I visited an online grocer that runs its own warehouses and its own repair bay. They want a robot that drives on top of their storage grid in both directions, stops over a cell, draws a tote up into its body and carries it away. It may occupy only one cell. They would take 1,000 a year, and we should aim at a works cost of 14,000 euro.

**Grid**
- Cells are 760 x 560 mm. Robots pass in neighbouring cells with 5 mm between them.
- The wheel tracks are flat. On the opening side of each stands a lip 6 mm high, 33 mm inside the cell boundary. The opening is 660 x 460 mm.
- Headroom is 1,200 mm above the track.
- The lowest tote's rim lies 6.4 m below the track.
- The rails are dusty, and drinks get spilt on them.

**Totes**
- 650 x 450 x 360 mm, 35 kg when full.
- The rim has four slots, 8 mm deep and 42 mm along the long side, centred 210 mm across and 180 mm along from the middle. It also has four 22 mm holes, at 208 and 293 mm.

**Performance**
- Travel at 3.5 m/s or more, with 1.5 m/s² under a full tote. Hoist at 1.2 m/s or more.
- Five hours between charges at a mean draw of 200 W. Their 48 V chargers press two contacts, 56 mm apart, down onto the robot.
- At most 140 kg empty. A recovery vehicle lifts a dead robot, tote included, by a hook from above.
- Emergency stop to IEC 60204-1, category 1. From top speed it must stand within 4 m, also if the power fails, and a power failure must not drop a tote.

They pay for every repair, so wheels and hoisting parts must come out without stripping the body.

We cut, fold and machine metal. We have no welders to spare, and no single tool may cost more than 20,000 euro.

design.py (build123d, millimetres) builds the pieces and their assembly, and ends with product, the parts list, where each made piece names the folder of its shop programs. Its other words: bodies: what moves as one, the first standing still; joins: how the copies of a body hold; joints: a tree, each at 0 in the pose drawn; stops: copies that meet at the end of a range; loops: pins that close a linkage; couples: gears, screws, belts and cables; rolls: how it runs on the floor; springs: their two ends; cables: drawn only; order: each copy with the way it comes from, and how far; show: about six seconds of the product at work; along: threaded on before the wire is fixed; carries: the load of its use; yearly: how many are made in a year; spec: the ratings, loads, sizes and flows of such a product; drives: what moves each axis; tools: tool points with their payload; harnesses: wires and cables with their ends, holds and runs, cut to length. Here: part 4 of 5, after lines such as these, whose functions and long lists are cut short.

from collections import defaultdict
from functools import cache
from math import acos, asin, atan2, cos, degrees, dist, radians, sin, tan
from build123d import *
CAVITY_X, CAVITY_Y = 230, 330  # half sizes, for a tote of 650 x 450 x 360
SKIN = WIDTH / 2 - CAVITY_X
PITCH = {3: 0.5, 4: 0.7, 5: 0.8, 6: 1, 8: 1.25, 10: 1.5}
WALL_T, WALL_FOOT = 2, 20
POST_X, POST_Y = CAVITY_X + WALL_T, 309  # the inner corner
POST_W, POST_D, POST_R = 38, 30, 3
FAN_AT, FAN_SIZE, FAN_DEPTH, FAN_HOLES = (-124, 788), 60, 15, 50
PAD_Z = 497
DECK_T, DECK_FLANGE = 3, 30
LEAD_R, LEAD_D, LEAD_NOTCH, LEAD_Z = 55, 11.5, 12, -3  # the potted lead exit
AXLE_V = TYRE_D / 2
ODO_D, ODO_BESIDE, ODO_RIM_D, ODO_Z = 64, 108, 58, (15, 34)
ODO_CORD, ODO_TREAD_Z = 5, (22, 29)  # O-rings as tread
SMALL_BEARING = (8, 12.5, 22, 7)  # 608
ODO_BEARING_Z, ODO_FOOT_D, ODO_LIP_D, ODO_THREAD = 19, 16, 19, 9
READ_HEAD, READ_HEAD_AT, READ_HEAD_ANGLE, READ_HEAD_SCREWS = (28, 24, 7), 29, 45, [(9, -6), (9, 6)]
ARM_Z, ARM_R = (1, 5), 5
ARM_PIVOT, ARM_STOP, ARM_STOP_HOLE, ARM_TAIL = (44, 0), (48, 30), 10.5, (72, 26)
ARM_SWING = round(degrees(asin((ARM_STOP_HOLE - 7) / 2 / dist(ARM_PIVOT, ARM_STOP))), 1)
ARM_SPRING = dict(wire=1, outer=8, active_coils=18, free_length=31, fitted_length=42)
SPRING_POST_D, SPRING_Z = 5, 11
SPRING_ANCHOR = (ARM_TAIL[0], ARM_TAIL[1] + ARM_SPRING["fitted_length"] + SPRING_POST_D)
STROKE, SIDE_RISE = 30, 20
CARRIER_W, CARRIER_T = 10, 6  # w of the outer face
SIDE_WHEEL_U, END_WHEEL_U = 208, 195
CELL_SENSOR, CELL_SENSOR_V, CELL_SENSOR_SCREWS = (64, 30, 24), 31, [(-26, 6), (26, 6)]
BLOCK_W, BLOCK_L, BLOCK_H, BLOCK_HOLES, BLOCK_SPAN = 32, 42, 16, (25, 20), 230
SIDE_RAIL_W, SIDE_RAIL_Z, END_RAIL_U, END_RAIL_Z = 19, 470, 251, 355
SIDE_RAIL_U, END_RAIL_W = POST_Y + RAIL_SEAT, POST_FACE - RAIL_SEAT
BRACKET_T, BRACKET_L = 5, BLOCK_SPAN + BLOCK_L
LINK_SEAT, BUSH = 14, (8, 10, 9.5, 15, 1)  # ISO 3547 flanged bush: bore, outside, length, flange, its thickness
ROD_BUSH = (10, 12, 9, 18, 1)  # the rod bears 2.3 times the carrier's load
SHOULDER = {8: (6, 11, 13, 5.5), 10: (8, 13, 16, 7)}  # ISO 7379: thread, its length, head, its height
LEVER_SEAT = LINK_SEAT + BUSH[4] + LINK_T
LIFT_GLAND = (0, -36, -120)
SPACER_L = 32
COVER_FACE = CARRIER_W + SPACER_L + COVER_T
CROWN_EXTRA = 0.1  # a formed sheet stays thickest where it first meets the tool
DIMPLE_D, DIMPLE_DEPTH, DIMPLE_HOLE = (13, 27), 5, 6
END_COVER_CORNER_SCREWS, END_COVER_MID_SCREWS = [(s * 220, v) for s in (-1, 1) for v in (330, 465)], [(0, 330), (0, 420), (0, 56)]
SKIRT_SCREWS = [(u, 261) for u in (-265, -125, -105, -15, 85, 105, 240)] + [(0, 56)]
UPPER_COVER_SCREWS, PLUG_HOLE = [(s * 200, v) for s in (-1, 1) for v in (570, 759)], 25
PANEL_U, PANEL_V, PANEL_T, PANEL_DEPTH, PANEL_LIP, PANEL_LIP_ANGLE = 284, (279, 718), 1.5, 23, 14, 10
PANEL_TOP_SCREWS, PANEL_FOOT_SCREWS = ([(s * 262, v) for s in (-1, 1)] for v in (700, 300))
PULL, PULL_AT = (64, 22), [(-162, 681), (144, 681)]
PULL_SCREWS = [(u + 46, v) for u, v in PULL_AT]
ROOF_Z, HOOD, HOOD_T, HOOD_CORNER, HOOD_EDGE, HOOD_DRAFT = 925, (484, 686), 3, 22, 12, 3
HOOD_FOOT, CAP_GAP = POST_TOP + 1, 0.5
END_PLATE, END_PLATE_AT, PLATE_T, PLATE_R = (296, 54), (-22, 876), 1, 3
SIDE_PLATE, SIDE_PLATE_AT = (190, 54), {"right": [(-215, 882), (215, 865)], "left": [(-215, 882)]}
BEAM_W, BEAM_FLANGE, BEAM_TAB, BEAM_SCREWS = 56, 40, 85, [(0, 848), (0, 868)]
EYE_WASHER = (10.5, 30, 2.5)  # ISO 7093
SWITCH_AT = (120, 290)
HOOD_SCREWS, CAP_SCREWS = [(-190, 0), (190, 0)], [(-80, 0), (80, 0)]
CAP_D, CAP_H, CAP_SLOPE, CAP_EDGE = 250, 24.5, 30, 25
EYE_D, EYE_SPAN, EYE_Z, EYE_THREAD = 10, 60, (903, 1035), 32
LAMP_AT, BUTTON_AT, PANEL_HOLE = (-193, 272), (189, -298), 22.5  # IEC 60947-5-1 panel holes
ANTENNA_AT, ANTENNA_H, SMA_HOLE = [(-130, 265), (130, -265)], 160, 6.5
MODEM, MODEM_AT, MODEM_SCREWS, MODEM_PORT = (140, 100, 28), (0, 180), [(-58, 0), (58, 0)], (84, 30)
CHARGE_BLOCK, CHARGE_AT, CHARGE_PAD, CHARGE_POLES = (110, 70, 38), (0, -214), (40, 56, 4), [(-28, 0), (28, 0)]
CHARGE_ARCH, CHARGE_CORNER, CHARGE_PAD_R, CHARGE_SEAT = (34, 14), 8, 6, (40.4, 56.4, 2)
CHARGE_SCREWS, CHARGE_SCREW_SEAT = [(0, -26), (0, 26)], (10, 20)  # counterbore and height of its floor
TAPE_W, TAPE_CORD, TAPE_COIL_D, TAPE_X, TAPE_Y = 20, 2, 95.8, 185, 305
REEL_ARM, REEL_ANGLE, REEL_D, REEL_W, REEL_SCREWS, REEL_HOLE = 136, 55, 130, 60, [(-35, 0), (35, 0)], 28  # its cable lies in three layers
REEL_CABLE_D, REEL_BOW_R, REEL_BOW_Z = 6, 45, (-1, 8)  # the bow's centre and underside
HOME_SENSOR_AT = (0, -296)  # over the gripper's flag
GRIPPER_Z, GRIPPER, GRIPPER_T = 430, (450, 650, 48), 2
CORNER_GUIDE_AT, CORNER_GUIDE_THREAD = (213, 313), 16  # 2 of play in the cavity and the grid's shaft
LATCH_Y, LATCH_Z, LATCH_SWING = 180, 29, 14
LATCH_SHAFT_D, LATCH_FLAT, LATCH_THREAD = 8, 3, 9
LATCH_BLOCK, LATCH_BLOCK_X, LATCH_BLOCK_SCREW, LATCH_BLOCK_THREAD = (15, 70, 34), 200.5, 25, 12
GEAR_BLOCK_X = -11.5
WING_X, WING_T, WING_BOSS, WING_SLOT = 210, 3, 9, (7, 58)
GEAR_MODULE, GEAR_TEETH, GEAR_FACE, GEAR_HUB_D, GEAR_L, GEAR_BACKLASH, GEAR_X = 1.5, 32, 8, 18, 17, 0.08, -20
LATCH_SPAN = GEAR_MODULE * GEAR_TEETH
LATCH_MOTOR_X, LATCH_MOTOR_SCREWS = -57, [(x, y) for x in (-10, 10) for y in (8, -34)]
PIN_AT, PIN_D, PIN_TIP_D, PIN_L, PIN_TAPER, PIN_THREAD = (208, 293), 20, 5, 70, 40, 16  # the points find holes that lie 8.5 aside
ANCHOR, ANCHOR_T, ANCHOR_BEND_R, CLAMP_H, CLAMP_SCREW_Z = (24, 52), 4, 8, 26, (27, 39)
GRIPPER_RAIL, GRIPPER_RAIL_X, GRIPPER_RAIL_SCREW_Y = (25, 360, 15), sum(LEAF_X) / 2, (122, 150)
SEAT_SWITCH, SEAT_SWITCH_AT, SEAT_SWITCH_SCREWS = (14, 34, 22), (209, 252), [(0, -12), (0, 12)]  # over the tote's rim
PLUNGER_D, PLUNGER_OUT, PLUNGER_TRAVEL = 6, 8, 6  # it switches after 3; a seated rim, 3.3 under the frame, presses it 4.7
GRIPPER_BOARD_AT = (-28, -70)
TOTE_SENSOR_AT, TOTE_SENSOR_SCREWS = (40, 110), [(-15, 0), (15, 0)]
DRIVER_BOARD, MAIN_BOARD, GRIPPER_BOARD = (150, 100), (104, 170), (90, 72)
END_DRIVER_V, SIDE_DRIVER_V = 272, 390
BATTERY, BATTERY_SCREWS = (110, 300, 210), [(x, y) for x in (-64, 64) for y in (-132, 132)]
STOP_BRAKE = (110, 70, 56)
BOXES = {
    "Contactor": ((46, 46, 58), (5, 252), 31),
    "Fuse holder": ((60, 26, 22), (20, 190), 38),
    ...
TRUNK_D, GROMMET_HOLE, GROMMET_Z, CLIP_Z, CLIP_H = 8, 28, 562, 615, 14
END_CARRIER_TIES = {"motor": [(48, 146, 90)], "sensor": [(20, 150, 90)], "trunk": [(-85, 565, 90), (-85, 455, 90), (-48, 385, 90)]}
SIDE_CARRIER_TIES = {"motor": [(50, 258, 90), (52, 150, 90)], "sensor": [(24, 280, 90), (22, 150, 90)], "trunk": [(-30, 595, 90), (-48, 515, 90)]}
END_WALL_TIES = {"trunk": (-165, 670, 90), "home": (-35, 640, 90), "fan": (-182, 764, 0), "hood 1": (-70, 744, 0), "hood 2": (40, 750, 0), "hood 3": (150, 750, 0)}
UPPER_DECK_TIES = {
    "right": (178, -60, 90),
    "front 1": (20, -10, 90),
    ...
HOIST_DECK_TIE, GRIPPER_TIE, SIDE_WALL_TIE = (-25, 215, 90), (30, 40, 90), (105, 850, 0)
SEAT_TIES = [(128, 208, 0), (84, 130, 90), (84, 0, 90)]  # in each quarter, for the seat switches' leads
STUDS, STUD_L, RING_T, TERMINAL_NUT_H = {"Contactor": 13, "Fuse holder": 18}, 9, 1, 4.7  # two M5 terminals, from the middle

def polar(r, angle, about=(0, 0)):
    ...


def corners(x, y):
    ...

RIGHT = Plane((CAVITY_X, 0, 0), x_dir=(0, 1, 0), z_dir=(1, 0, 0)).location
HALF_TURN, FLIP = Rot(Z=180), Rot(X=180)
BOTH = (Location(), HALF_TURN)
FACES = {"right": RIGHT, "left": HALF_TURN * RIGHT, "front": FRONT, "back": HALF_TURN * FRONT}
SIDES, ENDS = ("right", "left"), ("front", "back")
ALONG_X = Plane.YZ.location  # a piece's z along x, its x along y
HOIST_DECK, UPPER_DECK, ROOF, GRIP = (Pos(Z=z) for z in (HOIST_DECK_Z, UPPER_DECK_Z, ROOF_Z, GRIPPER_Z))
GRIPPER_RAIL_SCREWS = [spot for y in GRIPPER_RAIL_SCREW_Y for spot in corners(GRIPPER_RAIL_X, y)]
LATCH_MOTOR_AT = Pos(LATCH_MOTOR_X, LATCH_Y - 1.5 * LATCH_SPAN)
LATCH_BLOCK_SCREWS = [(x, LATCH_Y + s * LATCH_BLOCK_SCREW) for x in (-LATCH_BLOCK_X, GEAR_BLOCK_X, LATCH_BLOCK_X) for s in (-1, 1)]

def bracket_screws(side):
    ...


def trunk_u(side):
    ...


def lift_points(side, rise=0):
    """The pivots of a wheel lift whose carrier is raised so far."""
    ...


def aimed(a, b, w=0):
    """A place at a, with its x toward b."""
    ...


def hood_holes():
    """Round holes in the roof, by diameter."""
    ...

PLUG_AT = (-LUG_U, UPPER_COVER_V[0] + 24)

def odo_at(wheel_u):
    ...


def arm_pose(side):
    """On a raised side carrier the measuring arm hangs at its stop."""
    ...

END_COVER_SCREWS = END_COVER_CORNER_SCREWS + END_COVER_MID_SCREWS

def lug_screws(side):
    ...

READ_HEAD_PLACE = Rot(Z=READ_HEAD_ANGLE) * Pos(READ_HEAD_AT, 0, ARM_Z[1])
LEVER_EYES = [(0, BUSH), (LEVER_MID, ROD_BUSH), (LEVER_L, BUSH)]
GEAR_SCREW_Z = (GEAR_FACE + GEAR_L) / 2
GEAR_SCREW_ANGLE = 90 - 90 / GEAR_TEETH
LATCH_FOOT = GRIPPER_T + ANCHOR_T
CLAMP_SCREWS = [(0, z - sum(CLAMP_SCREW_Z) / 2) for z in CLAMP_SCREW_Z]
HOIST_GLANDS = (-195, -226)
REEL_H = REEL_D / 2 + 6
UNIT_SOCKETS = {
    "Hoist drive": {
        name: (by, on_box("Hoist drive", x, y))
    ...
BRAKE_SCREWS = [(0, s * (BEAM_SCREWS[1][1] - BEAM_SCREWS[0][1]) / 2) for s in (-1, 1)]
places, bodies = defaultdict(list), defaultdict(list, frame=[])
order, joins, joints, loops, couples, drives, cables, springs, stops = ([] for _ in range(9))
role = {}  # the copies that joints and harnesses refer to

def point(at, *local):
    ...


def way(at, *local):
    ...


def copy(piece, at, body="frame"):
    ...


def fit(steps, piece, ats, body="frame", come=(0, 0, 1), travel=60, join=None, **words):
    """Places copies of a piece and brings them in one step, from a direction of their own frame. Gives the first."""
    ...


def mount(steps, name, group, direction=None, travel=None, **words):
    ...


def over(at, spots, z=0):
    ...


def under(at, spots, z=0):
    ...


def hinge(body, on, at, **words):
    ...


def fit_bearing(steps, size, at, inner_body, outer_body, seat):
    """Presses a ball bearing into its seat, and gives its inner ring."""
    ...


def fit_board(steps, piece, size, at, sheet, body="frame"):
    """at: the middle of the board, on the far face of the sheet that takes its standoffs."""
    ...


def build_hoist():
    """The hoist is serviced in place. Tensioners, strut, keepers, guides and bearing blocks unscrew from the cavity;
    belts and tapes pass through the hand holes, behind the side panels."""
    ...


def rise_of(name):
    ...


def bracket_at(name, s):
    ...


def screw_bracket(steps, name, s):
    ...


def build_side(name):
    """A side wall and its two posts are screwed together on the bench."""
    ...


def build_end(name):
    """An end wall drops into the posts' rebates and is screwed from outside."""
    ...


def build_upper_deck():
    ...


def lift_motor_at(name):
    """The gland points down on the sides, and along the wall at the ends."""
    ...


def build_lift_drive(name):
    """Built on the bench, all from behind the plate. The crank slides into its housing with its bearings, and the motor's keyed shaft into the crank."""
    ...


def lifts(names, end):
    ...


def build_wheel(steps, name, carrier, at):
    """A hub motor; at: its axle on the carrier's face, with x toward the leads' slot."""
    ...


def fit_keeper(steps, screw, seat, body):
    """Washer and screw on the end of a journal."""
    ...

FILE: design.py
def build_measuring_wheel(steps, name, carrier, place):
    """A spring presses the wheel's arm toward the rail."""
    swing, wheel, arm, body = [], [], f"{name} measuring arm", f"{name} measuring wheel"
    at, pivot, drop = place * arm_pose(name in SIDES), place * Pos(*ARM_PIVOT), ARM_SWING * (name in SIDES)
    plate = fit(swing, "Measuring arm", at, arm)
    fit(swing, "Bush 8", pivot, arm, (0, 0, -1), 20, (plate, "press"))
    fit(swing, "Short spring post", at * Pos(*ARM_TAIL, ARM_Z[1]), arm)
    role[name, "read head"] = fit(swing, "Read head", at * READ_HEAD_PLACE, arm)
    fit(swing, "Cap screw M3x8", over(at * READ_HEAD_PLACE, READ_HEAD_SCREWS, 4.5), arm)
    fit(swing, "Measuring axle", at, arm)
    fit(swing, "Sunk screw M4x10", at * Pos(Z=ARM_Z[0]) * FLIP, arm)
    rim = fit(wheel, "Measuring wheel", at, body)
    fit(wheel, "Measuring code ring", at * Pos(Z=ODO_Z[0] - 2), body, (0, 0, -1), join=(rim, "glue"))
    for k in range(2):
        fit_bearing(wheel, 608, at * Pos(Z=ODO_BEARING_Z + k * SMALL_BEARING[3]), arm, body, rim)
    role[name, "treads"] = [body] + [fit(wheel, "Measuring tread", at * Pos(Z=z), body) for z in ODO_TREAD_Z]
    mount(swing, body, wheel, way(at), 50)
    tip = at * Pos(Z=ODO_BEARING_Z + 2 * SMALL_BEARING[3])
    fit(swing, "Measuring washer", tip, arm)
    fit(swing, "Button screw M4x8", tip * Pos(Z=1), arm)
    stop = fit(steps, "Cap screw M4x6", place * Pos(*ARM_STOP), carrier)
    fit(steps, "Long spring post", at * Pos(*SPRING_ANCHOR), carrier)
    mount(steps, arm, swing, way(at), 50)
    fit(steps, "Pivot sleeve", pivot, carrier)
    fit_keeper(steps, "Button screw M4x16", pivot, carrier)
    hook = at * Pos(ARM_TAIL[0], ARM_TAIL[1] + SPRING_POST_D / 2, SPRING_Z) * Rot(X=-90)
    spring = fit(steps, "Measuring spring", hook, carrier, (0, -1, 0), 40)
    springs.append({"copy": spring, "from": [carrier, point(hook, 0, 0, ARM_SPRING["fitted_length"])], "to": [arm, point(hook)]})
    ends = [-ARM_SWING - drop, ARM_SWING - drop]
    # The front arm swings fully only once its wheel set is off the rail.
    off_rail = {} if name in SIDES else {"after": lifts(SIDES, 0) | lifts(ENDS, 1) | {"right measuring arm": -ARM_SWING}}
    hinge(arm, carrier, pivot * Pos(Z=ARM_Z[1]), range=ends, **off_rail)
    stops.extend({"joint": arm, "at": end, "between": [plate, stop]} for end in ends)
    hinge(body, arm, at * Pos(Z=sum(ODO_TREAD_Z) / 2))


def carrier_frame(name):
    return FACES[name] * Pos(Y=rise_of(name))


def build_carrier(name):
    side, body, steps, at = name in SIDES, f"{name} carrier", [], carrier_frame(name) * Pos(Z=CARRIER_W)
    wheel_u = SIDE_WHEEL_U if side else END_WHEEL_U
    role[name, "carrier"] = plate = fit(steps, "Side carrier" if side else "End carrier", at, body)
    role[name, "driver"] = fit_board(steps, "Driver board", DRIVER_BOARD, at * Pos(0, SIDE_DRIVER_V if side else END_DRIVER_V, -CARRIER_T), plate, body)
    fit(steps, "Lug pin", at * Pos(*lift_points(side)["lug"]), body)
    fit(steps, "Sunk screw M4x10", under(at, lug_screws(side), -CARRIER_T), body)
    for k, s in enumerate((-1, 1)):
        build_wheel(steps, f"{name} wheel {k + 1}", body, at * Pos(s * wheel_u, AXLE_V) * BOTH[k])
    role[name, "cell sensor"] = fit(steps, "Cell sensor", at * Pos(0, CELL_SENSOR_V), body)
    fit(steps, "Cap screw M3x10", over(at * Pos(0, CELL_SENSOR_V), CELL_SENSOR_SCREWS, 4.5), body)
    if name in ("front", "right"):
        build_measuring_wheel(steps, name, body, at * Pos(*odo_at(wheel_u)))
    if side:  # slides up behind its brackets
        mount(order, body, steps, [0, 0, -1], 800)
        fit(order, "Button screw M5x10", over(at, bracket_screws(side), BRACKET_T), body)
    else:  # goes onto its guide blocks from outside, over the lead-in tongues
        fit(steps, "End guide bracket", [bracket_at(name, s) for s in (-1, 1)], body)
        fit(steps, "Button screw M5x10", over(at, bracket_screws(side), BRACKET_T), body)
        mount(order, body, steps, way(at), 80)
        for s in (-1, 1):
            screw_bracket(order, name, s)
    role[name, "clip"] = fit(order, "Cable clip", FACES[name] * Pos(trunk_u(side)[0], CLIP_Z, WALL_T), join=(role[name, "wall"], "snap"))
    joints.append({"name": body, "type": "slide", "on": "frame", "moves": body, "at": point(at, 0, END_RAIL_Z), "axis": [0, 0, 1], "range": [-rise_of(name), STROKE - rise_of(name)]})


def build_linkage(name):
    """Lever, rod and link are pinned together on the bench, and go on over the lug pin with two shoulder screws."""
    face, p = FACES[name], lift_points(name in SIDES, rise_of(name))
    crank, carrier, lever = f"{name} lift", f"{name} carrier", f"{name} lever"
    steps, pivot = [], face * aimed(p["pivot"], p["tip"], LEVER_SEAT)
    bar, pins = fit(steps, "Lift lever", pivot * Pos(Z=BUSH[4]), lever), [(lever, "frame", pivot, BUSH[0])]
    for x, bush in LEVER_EYES:
        fit(steps, f"Bush {bush[0]}", pivot * Pos(X=x), lever, (0, 0, -1), 20, (bar, "press"))
    for piece, d, body, on, eye, far in (
        ("Crank rod", ROD_BUSH[0], f"{name} rod", crank, p["pin"], p["mid"]),
        ("Lift link", BUSH[0], f"{name} link", carrier, p["lug"], p["tip"]),
    ):
        bushed, at = [], face * aimed(eye, far, LINK_SEAT)
        link = fit(bushed, piece, at * Pos(Z=BUSH[4]), body)
        fit(bushed, f"Bush {d}", at, body, (0, 0, -1), 20, (link, "press"))
        mount(steps, body, bushed, way(face, 0, 0, -1), 30)
        fit(steps, f"Shoulder screw {d}x10", over(face, [far], LEVER_SEAT), body)
        fit(steps, f"Thin nut M{SHOULDER[d][0]}", under(face, [far], LINK_SEAT + BUSH[4]), body)
        pins.append((body, on, at, d))
        loops.append({"between": [body, lever], "at": point(face, *far, LEVER_SEAT + 5), "axis": way(face)})
    mount(order, lever, steps, way(face), 50)
    for body, on, at, d in pins:
        if on == carrier:
            fit_keeper(order, "Button screw M4x8", at, on)
        else:
            fit(order, f"Shoulder screw {d}x10", at, on)
        hinge(body, on, at)


def fit_latch_gear(steps, axis, body, travel):
    at = axis * Pos(Z=GEAR_X) * Rot(Y=180)
    role[body, "gear"] = fit(steps, "Latch gear", at * Rot(Z=90 - GEAR_SCREW_ANGLE), body, (0, 0, -1), travel)
    fit(steps, "Set screw M4x5", at * Pos(0, LATCH_FLAT + 5, GEAR_SCREW_Z) * Rot(X=-90), body)
    hinge(body, "gripper", axis, **({"range": [0, LATCH_SWING]} if body.endswith("latch") else {}), axis=way(axis, 0, 0, -1))


def build_latch(steps, name, at):
    """A worm gear motor turns two cross shafts against each other; each has a wing at both ends."""
    pair, shafts = [], [(f"{name} {word} shaft", at * Pos(0, LATCH_Y + s * LATCH_SPAN / 2, LATCH_Z) * ALONG_X, s) for word, s in (("inner", -1), ("outer", 1))]
    fit(pair, "Latch block", at * Pos(-LATCH_BLOCK_X, LATCH_Y, LATCH_FOOT), "gripper")
    for body, axis, _ in shafts:
        fit(pair, "Latch shaft", axis, body, travel=30)
    for body, axis, _ in shafts:
        fit_latch_gear(pair, axis, body, 260)
    for x in (GEAR_BLOCK_X, LATCH_BLOCK_X):
        fit(pair, "Latch block", at * Pos(x, LATCH_Y, LATCH_FOOT), "gripper", (1, 0, 0), LATCH_BLOCK_X + 30 - x)
    for body, axis, s in shafts:
        for end in (1, -1):
            fit(pair, "Wing", axis * Pos(Z=end * WING_X) * Rot(Y=90 - 90 * s) * Pos(Z=-WING_T / 2), body, (0, 0, end * s), 20)
            tip = axis * Rot(Y=90 - 90 * end) * Pos(Z=WING_X + WING_T / 2)
            fit(pair, "Wing washer", tip, body)
            fit(pair, "Button screw M3x8", tip * Pos(Z=1), body)
    fit(steps, "Block spacer", over(at, [spot for spot in LATCH_BLOCK_SCREWS if spot[0] == GEAR_BLOCK_X], GRIPPER_T), "gripper")
    mount(steps, f"{name} shafts", pair, [0, 0, 1], 80)
    fit(steps, "Button screw M5x16", under(at, LATCH_BLOCK_SCREWS), "gripper")
    axis = at * Pos(0, LATCH_MOTOR_AT.position.Y, LATCH_Z) * ALONG_X
    motor = [copy("Latch motor", at * LATCH_MOTOR_AT * Pos(Z=GRIPPER_T), "gripper"), copy("Latch motor shaft", axis * Pos(Z=LATCH_MOTOR_X), name)]
    unit, role[name] = [{"put": motor}], motor[0]
    fit_latch_gear(unit, axis, name, 30)
    mount(steps, f"{name} motor", unit, path=[way(at, 0, -4, 0), [0, 0, 70]])
    fit(steps, "Button screw M4x8", under(at * LATCH_MOTOR_AT, LATCH_MOTOR_SCREWS), "gripper")
    for follower, driver in ((shafts[0][0], name), (shafts[1][0], shafts[0][0])):
        couples.append({"follows": follower, "drive": driver, "ratio": -1, "between": [role[follower, "gear"], role[driver, "gear"]]})
    drives.append({"joint": name, "by": motor, "rated": 3, "peak": 7, "speed": 96})


def fit_seat_switch(steps, name, at):
    """The tote's rim presses the plunger in; the latches shut, and the hoist lifts, only when all four corners report it."""
    pair = [copy("Seat switch", at, "gripper"), copy("Seat plunger", at, name)]
    steps.append({"put": pair, "from": [0, 0, 1], "travel": 70})
    fit(steps, "Button screw M3x8", under(at, SEAT_SWITCH_SCREWS, -GRIPPER_T), "gripper")
    joints.append({"name": name, "type": "slide", "on": "gripper", "moves": name, "at": point(at), "axis": [0, 0, 1], "range": [0, PLUNGER_TRAVEL], "holds_by": pair})


def build_gripper():
    steps, body = [], "gripper"
    frame = fit(steps, "Gripper frame", GRIP, body)
    fit_board(steps, "Gripper board", GRIPPER_BOARD, GRIP * Pos(*GRIPPER_BOARD_AT), frame, body)
    anchors = [(GRIP * turn, piece, s) for turn in BOTH for piece, s in (("Tape anchor", 1), ("Mirrored tape anchor", -1))]
    for at, piece, _ in anchors:
        fit(steps, piece, at * Pos(Z=GRIPPER_T), body)
    fit(steps, "Gripper rail", over(GRIP, [(s * GRIPPER_RAIL_X, 0) for s in (-1, 1)], LATCH_FOOT), body)
    fit(steps, "Button screw M6x20", under(GRIP, GRIPPER_RAIL_SCREWS), body)
    for at, _, s in anchors:  # the clamps are opened again to take the tapes
        upright = at * Pos(s * TAPE_X, TAPE_Y, GRIPPER_T + sum(CLAMP_SCREW_Z) / 2) * Rot(X=-90)
        fit(steps, "Tape clamp", upright, body, (0, -1, 0))
        fit(steps, "Button screw M4x8", under(upright, CLAMP_SCREWS, -ANCHOR_T), body, travel=20)
    for k, at in enumerate(over(GRIP, corners(*SEAT_SWITCH_AT), GRIPPER_T), 1):
        fit_seat_switch(steps, f"seat plunger {k}", at)
    for name, turn in zip(("back latch", "front latch"), BOTH):
        build_latch(steps, name, GRIP * turn)
    fit(steps, "Guide pin", over(GRIP, corners(*PIN_AT)), body, (0, 0, -1))
    fit(steps, "Button screw M6x16", over(GRIP, corners(*PIN_AT), GRIPPER_T), body)
    fit(steps, "Corner guide", over(GRIP, corners(*CORNER_GUIDE_AT), GRIPPER_T), body)
    fit(steps, "Button screw M6x16", under(GRIP, corners(*CORNER_GUIDE_AT)), body)
    fit(steps, "Tote sensor", GRIP * Pos(*TOTE_SENSOR_AT, GRIPPER_T), body)
    fit(steps, "Button screw M3x8", under(GRIP * Pos(*TOTE_SENSOR_AT), TOTE_SENSOR_SCREWS), body)
    fit(steps, "Cable anchor", GRIP * Pos(Z=GRIPPER_T), body)
    fit(steps, "Button screw M5x10", GRIP * FLIP, body)
    mount(order, body, steps, [0, 0, -1], 500)


def beam_steps(piece, y, top_screws):
    """Gives the steps of a cross beam with its clinch nuts."""
    steps, top = [], ROOF * Pos(0, y, -HOOD_T)
    beam = fit(steps, piece, top)
    fit(steps, "Clinch nut M5", under(top, top_screws, -DECK_T), join=(beam, "press"))
    for name in SIDES:
        fit(steps, "Clinch nut M5", under(Pos(Y=y) * FACES[name], BEAM_SCREWS, -DECK_T), travel=20, join=(beam, "press"))
    return steps


def mount_beam(name, y, steps):
    mount(order, name, steps, [0, 0, 1], 100)
    for side in SIDES:
        fit(order, "Button screw M5x10", over(Pos(Y=y) * FACES[side], BEAM_SCREWS, WALL_T))


STOP_BRAKE_AT = RIGHT * Pos(-CHARGE_AT[1], sum(v for _, v in BEAM_SCREWS) / 2) * Rot(Y=180)


def build_roof():
    fit(order, "Stop brake", STOP_BRAKE_AT, path=[way(STOP_BRAKE_AT, 0, 0, 5), [0, 0, 120]])
    fit(order, "Button screw M5x10", under(STOP_BRAKE_AT, BRAKE_SCREWS, -WALL_T))
    fit(order, "Battery", UPPER_DECK, travel=280)
    fit(order, "Button screw M5x10", over(UPPER_DECK, BATTERY_SCREWS, 4))
    for name, x in STUDS.items():
        fit(order, "Terminal nut", over(places[name][0], [(-x, 0), (x, 0)], BOXES[name][0][2] + RING_T), travel=200)
    top, legs = ROOF * Pos(Z=-HOOD_T), [(s * EYE_SPAN / 2, 0) for s in (-1, 1)]
    steps = beam_steps("Roof beam", 0, HOOD_SCREWS + CAP_SCREWS)
    eye = []
    fit(eye, "Lifting eye", Pos(Z=EYE_Z[0]))
    fit(eye, "Nut M10", over(top, legs), come=(0, 0, -1))
    mount(steps, "lifting eye", eye, [0, 0, 1], 40)
    fit(steps, "Eye washer", under(top, legs, -DECK_T))
    fit(steps, "Nut M10", under(top, legs, -DECK_T - EYE_WASHER[2]))
    mount_beam("roof beam", 0, steps)
    mount_beam("charge beam", CHARGE_AT[1], beam_steps("Charge beam", CHARGE_AT[1], CHARGE_SCREWS))

    steps, charge = [], ROOF * Pos(*CHARGE_AT)
    hood = fit(steps, "Hood", ROOF)
    fit(steps, "Lamp", ROOF * Pos(*LAMP_AT))
    fit(steps, "Stop button", ROOF * Pos(*BUTTON_AT))
    fit(steps, "Main switch", ROOF * Pos(*SWITCH_AT))
    fit(steps, "Panel nut", under(ROOF, hood_holes()[PANEL_HOLE], -HOOD_T))
    fit(steps, "Antenna", over(ROOF, ANTENNA_AT))
    fit(steps, "Antenna nut", under(ROOF, ANTENNA_AT, -HOOD_T))
    fit(steps, "Radio modem", ROOF * Pos(*MODEM_AT))
    fit(steps, "Button screw M5x12", under(ROOF * Pos(*MODEM_AT), MODEM_SCREWS, -HOOD_T))
    fit(steps, "Charge sleeve", over(charge, CHARGE_POLES))
    fit(steps, "Charge block", charge)
    for k, seat in enumerate(over(charge, CHARGE_POLES, CHARGE_BLOCK[2] - CHARGE_SEAT[2]), 1):
        contact = []  # soldered, so that the current doesn't depend on a clamp through plastic
        pad = fit(contact, "Charge pad", seat)
        fit(contact, "Charge screw", seat * Pos(Z=CHARGE_PAD[2]), travel=70, join=(pad, "solder"))
        mount(steps, f"charge contact {k}", contact, [0, 0, 1], 70)
    role["charge nuts"] = [fit(steps, "Terminal nut", at) for at in under(charge, CHARGE_POLES, -HOOD_T)]
    fit(steps, "Terminal nut", under(charge, CHARGE_POLES, -HOOD_T - TERMINAL_NUT_H - RING_T))
    for name, face in FACES.items():
        side = name in SIDES
        for u, v in SIDE_PLATE_AT[name] if side else [END_PLATE_AT]:
            w = (HOOD[0] / 2 - CAVITY_X if side else HOOD[1] / 2 - CAVITY_Y) - (v - HOOD_FOOT) * tan(radians(HOOD_DRAFT))
            fit(steps, "Side identity plate" if side else "End identity plate", face * Pos(u, v, w) * Rot(X=-HOOD_DRAFT), join=(hood, "glue"))
    mount(order, "hood", steps, [0, 0, 1], 220)
    fit(order, "Button screw M5x10", over(ROOF, HOOD_SCREWS))
    fit(order, "Cap screw M5x30", over(charge, CHARGE_SCREWS, CHARGE_SCREW_SEAT[1]))
    fit(order, "Cap spacer", over(ROOF, CAP_SCREWS))
    fit(order, "Roof cap", ROOF, travel=170)
    fit(order, "Button screw M5x10", over(ROOF, CAP_SCREWS, CAP_H + CROWN_EXTRA))


def fit_covers():
    for name, panel, skirt in (("right", "Blue panel", "Right skirt"), ("left", "Service panel", "Left skirt")):
        at, body = carrier_frame(name), f"{name} carrier"
        inside = at * Pos(Z=CARRIER_W + SPACER_L)
        top_screw, top_screws = ("Panel screw", PULL_SCREWS) if name == "left" else ("Button screw M4x8", PANEL_TOP_SCREWS)
        fit(order, "Spacer M4x32", over(at, SKIRT_SCREWS + PANEL_FOOT_SCREWS + top_screws, CARRIER_W), body)
        sheet = fit(order, panel, inside, body)
        fit(order, "Button screw M4x8", over(inside, PANEL_FOOT_SCREWS, PANEL_T), body)
        fit(order, top_screw, over(inside, top_screws, PANEL_T), body)
        if name == "left":
            fit(order, "Flush pull", over(inside, PULL_AT, PANEL_T), body, join=(sheet, "snap"))
        fit(order, skirt, at, body)
        fit(order, "Button screw M4x8", over(at, SKIRT_SCREWS, COVER_FACE + CROWN_EXTRA), body)
    for name, cover in (("front", "Front cover"), ("back", "Back cover")):
        at, body = FACES[name], f"{name} carrier"
        fit(order, "Spacer M4x30", over(at, END_COVER_MID_SCREWS, CARRIER_W), body)
        fit(order, "Spacer M4x11", over(at, END_COVER_CORNER_SCREWS, END_RAIL_W + BLOCK_H + BRACKET_T), body)
        fit(order, cover, at, body)
        fit(order, "Button screw M4x8", over(at, END_COVER_SCREWS, SKIN - DIMPLE_DEPTH), body)
        fit(order, "Spacer M4x32", over(at, UPPER_COVER_SCREWS, CARRIER_W))
        upper = fit(order, "Upper cover", at)
        fit(order, "Button screw M4x8", over(at, UPPER_COVER_SCREWS, COVER_FACE))
        fit(order, "Blanking plug", at * Pos(*PLUG_AT, COVER_FACE), join=(upper, "snap"))
    for s in (-1, 1):
        fit(order, "Rubbing pad", under(FACES["left"], [(s * (POST_Y + POST_D / 2), PAD_Z)], WALL_T + POST_W), come=(0, 0, -1), join=(role["left", s], "glue"))


build_hoist()
for face_name in SIDES:
    build_side(face_name)
for face_name in ENDS:
    build_end(face_name)
build_upper_deck()
for face_name in ENDS + SIDES:
    build_lift_drive(face_name)
for face_name in FACES:
    build_carrier(face_name)
build_gripper()
build_roof()
for face_name in FACES:
    build_linkage(face_name)
fit_covers()


# ---------------------------------------------------------------- wiring


def trunk_pins(power):
    return [power, "GND", "CANH", "VBAT", power, "GND", "CANL", "GO"]


def motor_pins(k):
    return ["+5V", *(f"M{k}_{pin}" for pin in ("HA", "HB", "HC", "A", "B", "U")), "GND", *(f"M{k}_{pin}" for pin in ("TEMP", "V", "BRAKE", "W"))]

LINK_PINS = ["+24V", "GND", "CANH", "COIL", "+24V", "GND", "CANL", "GO"]
# The boards' sockets: kind, place and turn, and the nets from pin 1 on
SOCKETS = {
    "Driver board": {
        "J1": ("Mini-Fit angled", (-48, 50, 0), trunk_pins("+48V")),
        **{f"J{k + 1}": ("Mini-Fit angled", (x, -50, 180), motor_pins(k)) for k, x in ((1, -48), (2, 48))},
        **{f"J{k + 3}": ("Micro-Fit angled", (x, -50, 180), ["+24V", "GND", f"S{k}_A", f"S{k}_B"]) for k, x in ((1, -16), (2, 16))},
    },
    "Power board": {
        **{f"J{k + 1}": ("Mini-Fit", (-4, 18 * k - 72, 180), trunk_pins(f"+48V_{k + 1}")) for k in range(5)},
        "J6": ("Mini-Fit", (-4, 74, 180), trunk_pins("+48V_6")),
        "J7": ("XT60", (-4, 20, 0), ["GND", "+48V_7"]),
        "J8": ("XT90", (-52, 54, 90), ["GND", "+48V"]),
        "J9": ("Micro-Fit", (-32, 20, 0), ["+24V_HOIST", "GND", "CANH", "COIL", "GO", "CANL"]),
        "J10": ("Micro-Fit", (-32, 2, 0), LINK_PINS),
        "J11": ("Nano-Fit", (-6, 39, 0), ["VBAT", "GND", "CANH", "CANL"]),  # a series of its own: the battery's 48 V fit no coil's socket
        "J12": ("Mini-Fit", (-4, 56, 0), ["VBAT", "GND", "+24V_IN", "GND"]),
        "J13": ("Micro-Fit", (-28, 76, 0), ["BRAKE_OPEN", "MAIN_LOW", "+24V_AUX", "MAIN_CLOSED"]),
        "J14": ("JST XH", (42, 60, 0), ["+24V_AUX", "FAN_LOW"]),
        "J15": ("JST XH", (22, 58, 0), ["+24V_AUX", "GREEN_LOW", "AMBER_LOW"]),
        "J16": ("XT60", (43, -45, 90), ["GND", "+48V"]),
        "J17": ("Micro-Fit", (43, -62, 0), ["BRAKE_COIL", "GND", "COIL", "BRAKE_OPEN"]),
    },
    "Controller board": {
        "J1": ("Micro-Fit", (-22, -25, 0), LINK_PINS),
        "J2": ("Micro-Fit", (-22, -48, 0), ["+24V_LATCH", "GND", "GRIP_H", "+24V_GRIP", "GND", "GRIP_L"]),
        "J3": ("Mini-Fit", (-32, 45, 0), ["+24V_PC", "GND", "PC_H", "PC_L"]),
        "J4": ("JST XH", (-4, 74, 0), ["+24V_AUX", "STOP1", "+24V_AUX", "STOP2"]),
        "J5": ("JST XH", (-28, 74, 0), ["+24V_AUX", "GND", "HOME"]),
        "J6": ("JST XH", (20, 74, 0), ["+24V_AUX", "FAN_LOW"]),
    },
    "Gripper board": {
        "J1": ("Nano-Fit", (-6, 27, 90), ["+24V_LATCH", "GND", "CANH", "+24V", "GND", "CANL"]),  # a series of its own: the feed fits no latch motor's socket
        **{f"J{k + 1}": ("Micro-Fit", at, [f"M{k}_A", f"M{k}_B", "+5V", "GND", f"M{k}_OPEN", f"M{k}_SHUT"]) for k, at in ((1, (-37, 11, 90)), (2, (37, 11, 270)))},
        "J4": ("JST XH", (24, 27, 0), ["+24V", "GND", "TOTE"]),
        **{f"J{k + 4}": ("JST XH", (x, y - 9, 90 if x < 0 else 270), ["+24V", f"SEAT{k}"]) for k, (x, y) in enumerate(corners(37, 6), 1)},
    },
}

# Free lengths of each harness, from hold to hold
LENGTHS = {
    "right wheel 1": [74, 113, 150],
    "right wheel 2": [74, 113, 150],
    "right cell sensor": [66, 135, 110],
    "right read head": [56, 135, 108],
    "right trunk": [235, 220, 195, 85, 67],
    "front wheel 1": [68, 136],
    "front wheel 2": [68, 136],
    "front cell sensor": [80, 110],
    "front read head": [68, 101],
    "front trunk": [290, 103, 67, 200, 200, 245, 115, 84, 54],
    "left wheel 1": [74, 113, 150],
    "left wheel 2": [74, 113, 150],
    "left cell sensor": [66, 135, 110],
    "left trunk": [280, 150, 215, 195, 85, 67],
    "back wheel 1": [68, 136],
    "back wheel 2": [68, 136],
    "back cell sensor": [80, 110],
    "back trunk": [200, 225, 245, 115, 84, 54],
    "lift trunk 1": [175],
    "right lift motor": [210],
    "right lift sensor": [255],
    "front lift motor": [135],
    "front lift sensor": [135, 235],
    "lift trunk 2": [305, 97, 285],
    "left lift motor": [210],
    "left lift sensor": [255],
    "back lift motor": [135],
    "back lift sensor": [135, 235],
    "hoist supply": [380],
    "hoist control": [290],
    "hoist motor": [145],
    "hoist encoder": [205],
    "braking resistor": [140, 42],
    "home sensor": [255, 145],
    "hold-up": [85],
    "slip ring": [180],
    "gripper feed": [145],
    "back latch": [105],
    "front latch": [155],
    "tote sensor": [130, 63],
    "seat switch 1": [85, 105, 90],
    "seat switch 2": [170, 105, 90],
    "seat switch 3": [170, 135, 105, 90],
    "seat switch 4": [110, 135, 105, 90],
    "main supply": [160, 200, 155],
    "fuse link": [90],
    "battery logic": [195],
    "converter": [140],
    "contactor coil": [160],
    "controller link": [235, 155, 255],
    "computer": [115],
    "front fan": [190, 28.3],
    "back fan": [200, 28.3],
    "stop button": [210, 115, 115, 480],
    "lamp": [265, 115, 115, 500],
    "network": [205, 130, 68, 620],
    "modem aerial": [175],
    "service aerial": [540],
    "charge": [455, 455],
    "stop brake": [195],
    "brake coil": [195, 60],
    "main switch": [440],
}
harnesses = []
SIGNAL_COLOURS = ("white", "brown", "green", "yellow", "grey", "pink", "blue", "violet", "orange", "white-green", "brown-green", "white-yellow")
POWER, CONTROLLER, GRIPPER_PCB = "Power board-1", "Controller board-1", "Gripper board-1"


def on_board(board, ref, **words):
    piece, _, number = board.rpartition("-")
    kind, (_, _, turn), _ = SOCKETS[piece][ref]
    out = way(places[piece][int(number) - 1] * Rot(Z=turn), 0, 1, 0)
    return {"board": board, "ref": ref, **({"out": out} if "angled" in kind else {}), **(HIGH_CURRENT if "Mini" in kind else {}), **words}


def nets_of(end):
    return SOCKETS[end["board"].rpartition("-")[0]][end["ref"]][2]


def lead(unit_copy, at, spot, out, by="lead", **words):
    return {"on": unit_copy, "by": by, "at": point(at, *spot), "out": way(at, *out), **words}


def in_socket(name, socket, **words):
    by, plane = UNIT_SOCKETS[name][socket]
    at = places[name][0] * plane.location
    return lead(name + "-1", at, (0, 0, 0), (0, 0, 1), by, row=way(at, 1, 0, 0), **words)


def ring(unit_copy, at, spot, out):
    return lead(unit_copy, at, spot, out, "ring M5", row=way(at))


def tie(sheet, at, bridge, z, **words):
    place = at * Pos(*bridge[:2], z) * Rot(Z=bridge[2])
    return {"tie": sheet, "at": point(place), "along": way(place, 1, 0, 0), **words}


def deck_tie(name, d, below=True):
    """The ties under the upper deck are closed on the bench, before it goes in."""
    if below:
        return tie("Upper deck-1", UPPER_DECK, UPPER_DECK_TIES[name], -DECK_T - d / 2 - 0.2, after=CONTROLLER)
    return tie("Upper deck-1", UPPER_DECK, UPPER_DECK_TIES[name], d / 2 + 0.2)


def wall_tie(face, name, d):
    return tie(role[face, "wall"], FACES[face], END_WALL_TIES[name], -d / 2 - 0.2)


def harness(name, after, ends, *runs, cover=None, **content):
    """A run goes from end to end by way of points and holds."""
    holds, lengths, laid_runs = {}, iter(LENGTHS.get(name, ())), []
    for first, *between, last in runs:
        via = [first, next(lengths, 0)]
        for item in between:
            if isinstance(item, dict):
                holds[f"hold{len(holds) + 1}"] = item
                via += [f"hold{len(holds)}", next(lengths, 0)]
            else:
                via.append(list(item))
        laid_runs.append({"via": [*via, last], **({"cover": cover} if cover else {})})
    harnesses.append({"name": name, "after": after, "ends": ends, "holds": holds, "runs": laid_runs, **content})


def cable(name, after, kind, a, between, b, amps=0.1, heavy=(), section=""):
    """Pin to pin from a board; the heavy pins, or else all, carry the amps."""
    cores = []
    for k, (net, far) in enumerate(zip(nets_of(a), nets_of(b if "board" in b else a)), 1):
        colour = f"{SIGNAL_COLOURS[k - 1]} {section if k in heavy else ''}".strip()
        cores.append([net if net == far else f"{net}>{far}", str(k), str(k), colour, amps if k in heavy or not heavy else 0.1])
    jacketed(name, after, kind, a, between, b, cores=cores)


def jacketed(name, after, kind, a, between, b, **words):
    harness(name, after, {"a": a, "b": b}, ["a", *between, "b"], cables=[{"kind": kind[0], "d": kind[1], "from": "a", "to": "b", **words}])


# Trunks and motor leads are hybrid cables; a motor lead's signal cores have a screen of their own, on the plug's ground.
TRUNK, MOTOR_LEAD = ("8x0.25 robot cable, hybrid with four power cores of 1.5, twisted pairs", TRUNK_D), ("12x0.14 screened cable, hybrid with three phases of 0.75", 6.4)
LINK, REEL_LEAD = ("8x0.34 cable, twisted pairs", 6.8), ("6x0.34 cable, twisted pairs", REEL_CABLE_D)
GRIPPER_LEAD = ("6x0.34 cable, twisted pairs, in a braided sleeve instead of its jacket", 4.5)  # the reel cable's own cores, from its anchor on
COIL_LEAD, SWITCH_LEAD = ("4x0.25 cable", 4.8), ("2x0.14 cable", 3.5)
HIGH_CURRENT = dict(amps=13, mm2=1.5)  # Mini-Fit Plus HCS contacts
SENSOR_LEAD, BUS_LEAD, THREE_CORE, TWO_CORE = ("4x0.14 cable", 3.9), ("4x0.34 cable, twisted pairs", 5), ("3x0.14 cable", 3.6), ("2x0.25 cable", 3.9)
TRUNK_POWER, PHASES = ((1, 2, 5, 6), "1.5 mm2"), ((7, 10, 12), "0.75 mm2")
NETWORK, COAX, HEAD_LEAD = ("Cat6", 5.5), ("coax", 2.8), ("4x0.14 robot cable", SENSOR_LEAD[1])
BY_LENGTH = "each lead reaches only its own socket"


def wire_carrier(name):
    """Motors and sensors to the carrier's driver; gives the trunk's way from the wall's grommet on."""
    side, at, driver, done = name in SIDES, carrier_frame(name) * Pos(Z=CARRIER_W), role[name, "driver"], role[name, "cell sensor"]
    wheel_u, ties = (SIDE_WHEEL_U, SIDE_CARRIER_TIES) if side else (END_WHEEL_U, END_CARRIER_TIES)
    tied = lambda key, d, s=1: [tie(role[name, "carrier"], at, (s * u, v, turn), d / 2 + 0.2) for u, v, turn in ties[key]]
    for k, s in ((1, -1), (2, 1)):
        start = lead(role[f"{name} wheel {k}"], at, (s * (wheel_u - LEAD_R - LEAD_D / 2), AXLE_V, LEAD_Z), (-s, 0, 0))
        bend = [point(at, s * u, v, w) for u, v, w in ((54, 110, 6), (wheel_u - 118, AXLE_V + 2, 6), (wheel_u - 88, AXLE_V, LEAD_Z))]
        cable(f"{name} wheel {k}", done, MOTOR_LEAD, on_board(driver, f"J{k + 1}", keyed=BY_LENGTH), [*tied("motor", MOTOR_LEAD[1], s), *bend], start, 5, *PHASES)
    sensor = lead(done, at, (18, CELL_SENSOR_V + CELL_SENSOR[1] / 2, 6), (0, 1, 0))
    cable(f"{name} cell sensor", done, SENSOR_LEAD, on_board(driver, "J5", keyed="white band"), tied("sensor", SENSOR_LEAD[1]), sensor)
    if (name, "read head") in role:
        head_at = at * Pos(*odo_at(wheel_u)) * arm_pose(side) * READ_HEAD_PLACE
        head = lead(role[name, "read head"], head_at, (READ_HEAD[0] / 2, 0, READ_HEAD[2] / 2), (1, 0, 0))
        between = [*tied("sensor", SENSOR_LEAD[1], -1), point(head_at, 50, 20, 6)]
        cable(f"{name} read head", f"@{name} measuring arm", HEAD_LEAD, on_board(driver, "J4", keyed="yellow band"), between, head)
    face, (fixed, moving) = FACES[name], trunk_u(side)
    clip = {"by": role[name, "clip"], "at": point(face, fixed, CLIP_Z, WALL_T + CLIP_H), "along": [0, 0, 1]}
    loop = [point(face, *polar(46, angle, ((fixed + moving) / 2 - 4, CLIP_Z + 20)), WALL_T + CLIP_H + 2) for angle in (150, 90, 30)]
    return [point(face, fixed, GROMMET_Z, 1), point(face, fixed, GROMMET_Z + 22, 25), clip, *loop, *tied("trunk", TRUNK_D)]


def wire_drives():
    inside = {
        "right": ("J1", [(167, 40, 722), (172, 12, 690), (173, 5, 650), (175, -25, 634), deck_tie("right", TRUNK_D), (182, -104, 615), (202, -110, 568)]),
        "front": ("J3", [(140, 86, 730), (98, 60, 690), (84, 54, 654), (55, 54, 638), (26, 36, 645), *(deck_tie(f"front {k}", TRUNK_D) for k in (1, 2, 3)), (0, -235, 640), (-60, -262, 642), deck_tie("front 4", TRUNK_D), (-150, -272, 622), (-156, -296, 592), (-162, -316, 570)]),
        "left": ("J5", [(140, 122, 742), (104, 106, 700), (90, 102, 654), (60, 103, 637), *(deck_tie(f"left {k}", TRUNK_D) for k in (1, 2)), (-190, 106, 615), (-204, 110, 570)]),
        "back": ("J6", [(165, 240, 738), (165, 305, 725), wall_tie("back", "trunk", TRUNK_D), (165, 304, 595)]),
    }
    for name, (ref, first) in inside.items():
        driver = on_board(role[name, "driver"], "J1")
        cable(f"{name} trunk", role[name, "clip"], TRUNK, on_board(POWER, ref, keyed="like sockets, any will do", after=CONTROLLER), first + wire_carrier(name), driver, 8, *TRUNK_POWER)
    ways = (
        ("J2", [(142, 66, 735), (104, 38, 705)]),
        ("J4", [(140, 102, 748), (96, 70, 700), (83, 62, 654), (52, 63, 637), deck_tie("lift 1", TRUNK_D), (-50, 36, 645), deck_tie("lift 2", TRUNK_D), (-70, -52, 634), (-80, -80, 656), (-90, -62, 686)]),
    )
    for k, (turn, side, end, (ref, between)) in enumerate(zip(BOTH, SIDES, ENDS, ways), 1):
        driver, done, turned_to = f"Driver board-{k}", "@left lift", lambda *spots: [point(turn, *spot) for spot in spots]
        cable(f"lift trunk {k}", CONTROLLER, TRUNK, on_board(POWER, ref, keyed="like sockets, any will do"), between, on_board(driver, "J1"), 3.2, *TRUNK_POWER)
        to_sensor = [*turned_to((153, -175, 660)), deck_tie(f"{end} sensor", SENSOR_LEAD[1], False), *turned_to((142, -298, 655), (120, -300, 615), (66, -296, 604))]
        for name, motor_ref, to_motor, sensor_ref, sensor_way in (
            (side, "J2", turned_to((97, -150, 700), (92, -130, 748), (86, -85, 790)), "J4", turned_to((131, -146, 695), (155, -118, 748), (190, -46, 782))),
            (end, "J3", turned_to((188, -165, 674), (150, -186, 682)), "J5", to_sensor),
        ):
            motor = lead(role[name, "lift motor"], lift_motor_at(name), LIFT_GLAND, (0, -1, 0))
            sensor = lead(role[name, "lift sensor"], FACES[name], (*lift_points(name in SIDES)["sensor"], WALL_T - 6), (0, 0, -1))
            cable(f"{name} lift motor", done, MOTOR_LEAD, on_board(driver, motor_ref, keyed=BY_LENGTH), to_motor, motor, 4, *PHASES)
            cable(f"{name} lift sensor", done, SENSOR_LEAD, on_board(driver, sensor_ref, keyed="coloured band"), sensor_way, sensor)


def pairs(size, amps, *nets):
    return [[net, f"a.{k}", f"b.{k}", f"{size} silicone {colour}", amps] for k, (net, colour) in enumerate(nets, 1)]


def wire_hoist():
    """The hoist's own ends are plugged while its deck is still open; their leads come up through the upper deck's ports."""
    done, open_bay, motor_at = "@left lift", "Hoist strut-1", places["Hoist motor"][0]
    glands = [lead("Hoist motor-1", motor_at, (48, 0, z), (1, 0, 0)) for z in HOIST_GLANDS]
    ends = {"a": on_board(POWER, "J7"), "b": in_socket("Hoist drive", "supply", after=open_bay)}
    harness("hoist supply", done, ends, ["a", (140, 148, 760), (94, 126, 712), (82, 116, 654), (50, 124, 630), (0, 137, 605), "b"], cover="sleeve", wires=pairs("AWG12", 17, ("GND", "black"), ("+48V_7", "red")))
    control = [(122, 140, 716), (104, 122, 690), (93, 113, 654), (58, 113, 632), (0, 110, 600)]
    cable("hoist control", done, ("6x0.25 cable, twisted pairs", 5.6), on_board(POWER, "J9"), control, in_socket("Hoist drive", "control", after=open_bay), 0.8, (1, 2))
    wires = pairs("AWG12", 18, ("HOIST_U", "brown"), ("HOIST_V", "black"), ("HOIST_W", "grey")) + [[net, f"a.{k}", f"b.{k}", "1.5 mm2 silicone white", 0.5] for k, net in ((4, "BRAKE+"), (5, "BRAKE-"))]
    harness("hoist motor", "Cable reel-1", {"a": in_socket("Hoist drive", "motor"), "b": glands[0]}, ["a", (-108, 102, 600), (-140, 98, 606), "b"], cover="braid", wires=wires)
    cores = [[f"ENC_{net}", str(k), str(k), SIGNAL_COLOURS[k], 0.1] for k, net in enumerate(("5V", "0V", "D+", "D-", "C+", "C-"), 1)]
    jacketed("hoist encoder", open_bay, ("6x0.14 screened cable", 5), in_socket("Hoist drive", "encoder"), [(-115, 137, 600), (-170, 120, 605)], glands[1], cores=cores)
    ends = {"a": in_socket("Hoist drive", "resistor"), "b": lead("Braking resistor-1", places["Braking resistor"][0], (-25, -20, 6), (0, -1, 0))}
    harness("braking resistor", "Cable reel-1", ends, ["a", (-25, 156, 578), (-25, 174, 540), tie("Hoist deck-1", HOIST_DECK, HOIST_DECK_TIE, 2.6), "b"], cover="sleeve", wires=pairs("1 mm2", 6, ("CHOPPER+", "white"), ("CHOPPER-", "white")))
    store = lead("Hold-up module-1", places["Hold-up module"][0], (0, -10, BOXES["Hold-up module"][0][2]), (0, 0, 1))
    cores = [[net, str(k), str(k), SIGNAL_COLOURS[k - 1], 0.8] for k, net in enumerate(("+24V_HOIST", "GND"), 1)]
    jacketed("hold-up", "Cable reel-1", TWO_CORE, in_socket("Hoist drive", "hold-up"), [(-85, 172, 574)], store, cores=cores)
    home = lead(role["home"], HOIST_DECK, (*HOME_SENSOR_AT, 6 - DECK_T), (0, 0, 1))
    cable("home sensor", done, THREE_CORE, on_board(CONTROLLER, "J5"), [(-125, -235, 718), (-55, -305, 715), wall_tie("front", "home", THREE_CORE[1])], home)
    reel = lead("Cable reel-1", places["Cable reel"][0], (0, REEL_W / 2 + 10, REEL_H + 22), (0, 0, 1))
    cable("slip ring", done, REEL_LEAD, on_board(CONTROLLER, "J2"), [(-126, -90, 712), (-102, -90, 690), (-94, -84, 654)], reel, 2.8, (1, 2))


def wire_gripper():
    done = "Cable anchor-1"
    cable("gripper feed", done, GRIPPER_LEAD, on_board(GRIPPER_PCB, "J1"), [point(GRIP, -33, -28, 55), point(GRIP, -38, -6, 36)], lead(done, GRIP, (-13, 0, 14), (-1, 0, 0)), 2.8, (1, 2))
    for k, (name, spots) in enumerate((("back latch", [(-63, -42, 54)]), ("front latch", [(14, -40, 56), (24, -5, 48), (40, 20, 30)]))):
        motor = lead(role[name], places["Latch motor"][k], (0, -97, LATCH_Z - GRIPPER_T - 8), (0, -1, 0))
        cable(name, done, ("6x0.14 cable", 4.6), on_board(GRIPPER_PCB, f"J{k + 2}", keyed=BY_LENGTH), [point(GRIP, *spot) for spot in spots], motor, 1.4, (1, 2))
    sensor = lead("Tote sensor-1", places["Tote sensor"][0], (-8, -10, 6), (0, -1, 0))
    cable("tote sensor", done, THREE_CORE, on_board(GRIPPER_PCB, "J4"), [point(GRIP, 11, -28, 48), point(GRIP, 24, -5, 20), tie("Gripper frame-1", GRIP, GRIPPER_TIE, GRIPPER_T + 2)], sensor)
    arches = ([(-72, -96, 42)], [(28, -78, 58), (62, -80, 56), (86, -92, 30)], [(28, -66, 54), (62, -58, 52), (86, -38, 24)], [(-74, -60, 42), (-84, -35, 14)])
    for k, ((sx, sy), arch) in enumerate(zip(corners(1, 1), arches), 1):
        held = [tie("Gripper frame-1", GRIP, (sx * x, sy * y, turn), GRIPPER_T + SWITCH_LEAD[1] / 2 + 0.2) for x, y, turn in reversed(SEAT_TIES) if y or sy > 0]
        switch = lead(f"Seat switch-{k}", places["Seat switch"][k - 1], (-sx * SEAT_SWITCH[0] / 2, -sy * 12, 17), (-sx, 0, 0))
        between = [*(point(GRIP, *spot) for spot in arch), *held, point(GRIP, sx * 165, sy * 232, 18)]
        cable(f"seat switch {k}", done, SWITCH_LEAD, on_board(GRIPPER_PCB, f"J{k + 4}", keyed="numbered band"), between, switch, 0.01)


def wire_supply():
    done, heavy = "Battery-1", "6 mm2 silicone"
    stud = lambda name, s, out: ring(name + "-1", places[name][0], (s * STUDS[name], 0, BOXES[name][0][2]), out)
    ends = {"battery": in_socket("Battery", "main"), "fuse": stud("Fuse holder", -1, (-1, 0, 0)), "contactor": stud("Contactor", -1, (0, -1, 0)), "board": on_board(POWER, "J8")}
    runs = (["battery", (-22, 210, 770), (-32, 194, 700), "fuse"], ["battery", (12, 210, 782), (55, 188, 730), (72, 185, 690), "board"], ["contactor", (0, 220, 718), (35, 204, 722), (68, 195, 695), "board"])
    wires = [["BATTERY+", "battery.1", "fuse.1", heavy + " red", 20], ["GND", "battery.2", "board.1", heavy + " black", 20], ["+48V", "contactor.1", "board.2", heavy + " red", 20]]
    harness("main supply", done, ends, *runs, wires=wires)
    ends = {"a": stud("Fuse holder", 1, (0, 1, 0)), "b": stud("Contactor", 1, (1, 0, 0))}
    harness("fuse link", done, ends, ["a", (46, 225, 684), (52, 246, 704), "b"], wires=[["FUSED+", "a.1", "b.1", heavy + " red", 20]])
    cable("battery logic", done, BUS_LEAD, on_board(POWER, "J11"), [(140, 176, 735), (65, 185, 770)], in_socket("Battery", "logic"), 3.3, (1, 2))
    converter = lead("Converter-1", places["Converter"][0], (28, 0, BOXES["Converter"][0][2]), (0, 0, 1))
    cable("converter", done, ("4x0.75 cable", 6.4), on_board(POWER, "J12"), [(152, 202, 728), (134, 238, 724)], converter, 5)
    coil = lead("Contactor-1", places["Contactor"][0], (23, 16, 36), (1, 0, 0))
    cable("contactor coil", done, COIL_LEAD, on_board(POWER, "J13", keyed=BY_LENGTH), [(122, 220, 708), (80, 262, 696)], coil, 0.15)
    power, coil = (lead("Stop brake-1", STOP_BRAKE_AT, (STOP_BRAKE[0] / 2, v, 20), (1, 0, 0)) for v in (-20, 0))
    ends = {"a": on_board(POWER, "J16", keyed=BY_LENGTH), "b": power}
    harness("stop brake", done, ends, ["a", (210, 92, 790), "b"], cover="sleeve", wires=pairs("AWG12", 20, ("GND", "black"), ("+48V", "red")))
    held = tie(role["right", "wall"], RIGHT, SIDE_WALL_TIE, -COIL_LEAD[1] / 2 - 0.2)
    cable("brake coil", done, COIL_LEAD, on_board(POWER, "J17", keyed=BY_LENGTH), [(218, 68, 810), held], coil, 0.15)
    link = [(120, 116, 712), (98, 82, 690), (86, 71, 654), (55, 73, 637), deck_tie("link 1", LINK[1]), (-80, 58, 645), deck_tie("link 2", LINK[1]), (-100, -45, 636), (-98, -70, 656), (-104, -76, 700), (-125, -92, 738)]
    cable("controller link", CONTROLLER, LINK, on_board(POWER, "J10"), link, on_board(CONTROLLER, "J1"), 2, (1, 2, 5, 6))
    cable("computer", done, BUS_LEAD, on_board(CONTROLLER, "J3"), [(-110, -193, 732)], in_socket("Computer", "supply"), 0.6, (1, 2))
    for name, socket, spots in (("front", on_board(CONTROLLER, "J6"), [(-192, -228, 725), (-210, -300, 760)]), ("back", on_board(POWER, "J14"), [(211, 215, 725), (212, 300, 760)])):
        fan = lead(role[name, "fan"], FACES[name], (FAN_AT[0] - FAN_SIZE / 2, END_WALL_TIES["fan"][1], -3), (-1, 0, 0))
        cable(f"{name} fan", done, TWO_CORE, socket, [*spots, wall_tie(name, "fan", TWO_CORE[1])], fan)


def wire_hood():
    """Each lead lies in a service loop: the hood lifts 280, clear of the lifting eye, and is unplugged in the open."""
    done = "Battery-1"
    slack = [(196, -308, 756), (180, -282, 768), (60, -290, 776), (28, -298, 800), (60, -304, 824), (165, -298, 834)]
    along = lambda name, d: [wall_tie(name, key, d) for key in ("hood 1", "hood 2", "hood 3")]
    cable("stop button", done, SENSOR_LEAD, on_board(CONTROLLER, "J4"), [(-155, -235, 730), (-120, -305, 740), *along("front", SENSOR_LEAD[1]), *slack], in_socket("Stop button", "contacts"), 0.25)
    cable("lamp", done, THREE_CORE, on_board(POWER, "J15"), [(186, 215, 750), (125, 300, 744), *along("back", THREE_CORE[1]), *(point(HALF_TURN, *spot) for spot in slack)], in_socket("Lamp", "supply"))
    remote = [[net, str(k), str(k), SIGNAL_COLOURS[k], 0.01] for k, net in enumerate(("REMOTE+", "REMOTE-"), 1)]
    jacketed("main switch", done, TWO_CORE, in_socket("Battery", "switch"), [(42, 200, 828), (32, 255, 818), (28, 290, 790), (60, 285, 765), (100, 240, 778), (135, 215, 805), (142, 262, 825), (122, 290, 855)], in_socket("Main switch", "contacts", keyed=BY_LENGTH), cores=remote)
    network = [(-28, -190, 752), (-58, -160, 705), *(deck_tie(f"network {k}", NETWORK[1], False) for k in (1, 2, 3)), (-62, 130, 700), (-80, 190, 745), (-140, 240, 758), (-205, 205, 780), (-165, 165, 810), (-85, 185, 826), (-10, 192, 846)]
    jacketed("network", done, NETWORK, in_socket("Computer", "network"), network, in_socket("Radio modem", "network"))
    aerial = lambda k: lead(f"Antenna-{k + 1}", places["Antenna"][k], (0, 0, -12), (0, 0, -1), "SMA")
    jacketed("modem aerial", "Radio modem-1", COAX, in_socket("Radio modem", "aerial"), [(-78, 222, 872)], aerial(0))
    jacketed("service aerial", done, COAX, in_socket("Computer", "aerial"), [(-5, -250, 752), (-60, -262, 772), (-122, -268, 782), (-142, -270, 815), (-105, -270, 846), (60, -268, 850), (118, -265, 864)], aerial(1))
    ends = {"battery": in_socket("Battery", "charge"), **{pole: ring(nut, ROOF * Pos(*CHARGE_AT) * FLIP, (*spot, HOOD_T + TERMINAL_NUT_H), (s, 0, 0)) for pole, s, nut, spot in zip(("minus", "plus"), (-1, 1), role["charge nuts"], CHARGE_POLES)}}
    loop = [(22, -205, 798), (90, -208, 790), (180, -210, 796), (210, -212, 830), (175, -214, 864), (105, -214, 872), (80, -214, 898)]
    runs = [["battery", *((s * x, y, z) for x, y, z in loop), pole] for s, pole in ((-1, "minus"), (1, "plus"))]
    harness("charge", role["charge nuts"][1], ends, *runs, wires=[["CHARGE-", "battery.1", "minus.1", "AWG12 silicone black", 25], ["CHARGE+", "battery.2", "plus.1", "AWG12 silicone red", 25]])


wire_drives()
wire_hoist()
wire_gripper()
wire_supply()
wire_hood()


# ---------------------------------------------------------------- parts list

SHEET, BAR, PROFILE, STEEL, SHAFT_STEEL = "aluminium 5052-H32", "aluminium 6061-T6", "aluminium 6063-T6", "structural steel S355", "steel C45"
STAINLESS, COVER_PLASTIC, ACETAL = "stainless steel 304", "PC-ABS V0", "acetal (POM)"
WHITE, GREY = "#e4e6e8 plastic", "#d3d6d8 plastic"
HUB_MOTOR = "frameless outer-rotor brushless motor 140 x 14, 48 V 200 W, 4 Nm (12 peak), with Hall sensors, encoder head and thermistor"
LIFT_MOTOR = "brushless gear motor 48 V 150 W, planetary 64:1, flange 60, shaft 14 with key, with encoder and holding brake"
HOIST_MOTOR = "servo gear motor 48 V 750 W 3000 rpm, planetary 5:1, flange 80, with multi-turn encoder and spring-applied brake 5 Nm"
LATCH_MOTOR = "self-locking worm gear motor 24 V 12 W, 16 rpm, with two Hall end-position sensors"
GUIDE = "linear guide MGN15, rail 310 with two wiped ball blocks"
PLUNGER_SWITCH = "sealed plunger switch 24 V 0.1 A, one make contact, spring return 3 N, travel 6"


def made(material, finish, *names):
    return {name: {"folder": name.lower().replace(" ", "_"), "material": material, "finish": finish} for name in names}


def unit(name, material, finish, grams, threads=(), **words):
    return {"bought": name, "material": material, "finish": finish, "grams": grams, **({"threads": list(threads)} if threads else {}), **words}


def thread(male, d, z0, z1, spots=((0, 0),), pitch=None):
    return [{"male": male, "d": d, "pitch": pitch or PITCH[d], "from": [x, y, z0], "to": [x, y, z1]} for x, y in spots]


def studs(name):
    top = BOXES[name][0][2]
    return thread(True, 5, top, top + STUD_L, [(-STUDS[name], 0), (STUDS[name], 0)])


def spacer(d, length, stud):
    return unit(f"hexagon spacer M{d} x {length}, male and female", "steel", "zinc steel", length / 3, thread(True, d, 0, -stud) + thread(False, d, length, length - 8))


# Screws without a lock nut go in with medium thread locker; those of electric terminals go in dry.
pieces = {
    **made(PROFILE, "#dcdee1 paint", "Post A", "Post B"),
    **made(PROFILE, "aluminium", "Side guide bracket", "End guide bracket"),
    **made(SHEET, "#aaa699 paint", "Side wall"),
    **made(SHEET, "#dcdee1 paint", "End wall", "Tie plate", "Service panel"),
    **made(SHEET, "#1791d2 paint", "Blue panel"),
    **made(SHEET, "aluminium", "Hoist deck", "Upper deck", "Charge beam", "Gripper frame"),
    **made(BAR, "aluminium", "Side carrier", "End carrier", "Lift plate", "Crank housing", "Spool", "Bearing block", "Hoist strut", "Gripper rail"),
    **made(BAR, "aluminium", "Stator carrier", "Wheel shell", "Wheel cover", "Measuring wheel"),
    **made("TPU", "#b8963e plastic", "Tyre"),
    **made(SHAFT_STEEL, "blackened steel", "Axle", "Crank", "Hoist shaft", "Lever post", "Pivot post", "Lug pin"),
    **made("alloy steel 42CrMo4", "zinc steel", "Tape anchor", "Mirrored tape anchor"),
    **made("case-hardening steel 16MnCr5", "blackened steel", "Latch gear"),
    **made(STEEL, "blackened steel", "Crank rod", "Lift link", "Lift lever", "Measuring arm"),
    **made("spring steel", "steel", "Measuring spring"),
    **made(STEEL, "zinc steel", "Lifting eye"),
    **made("mild steel S235", "zinc steel", "Roof beam", "Motor bracket", "Roller bracket", "Tensioner bracket", "Tape clamp"),
    **made(STAINLESS, "stainless steel", "Wing"),
    **made("stainless steel 303", "stainless steel", "Latch shaft", "Measuring axle"),
    **made(ACETAL, "white plastic", "Roller", "Tape roller", "Spool keeper", "Tape guide", "Guide pin", "Corner guide", "Latch block"),
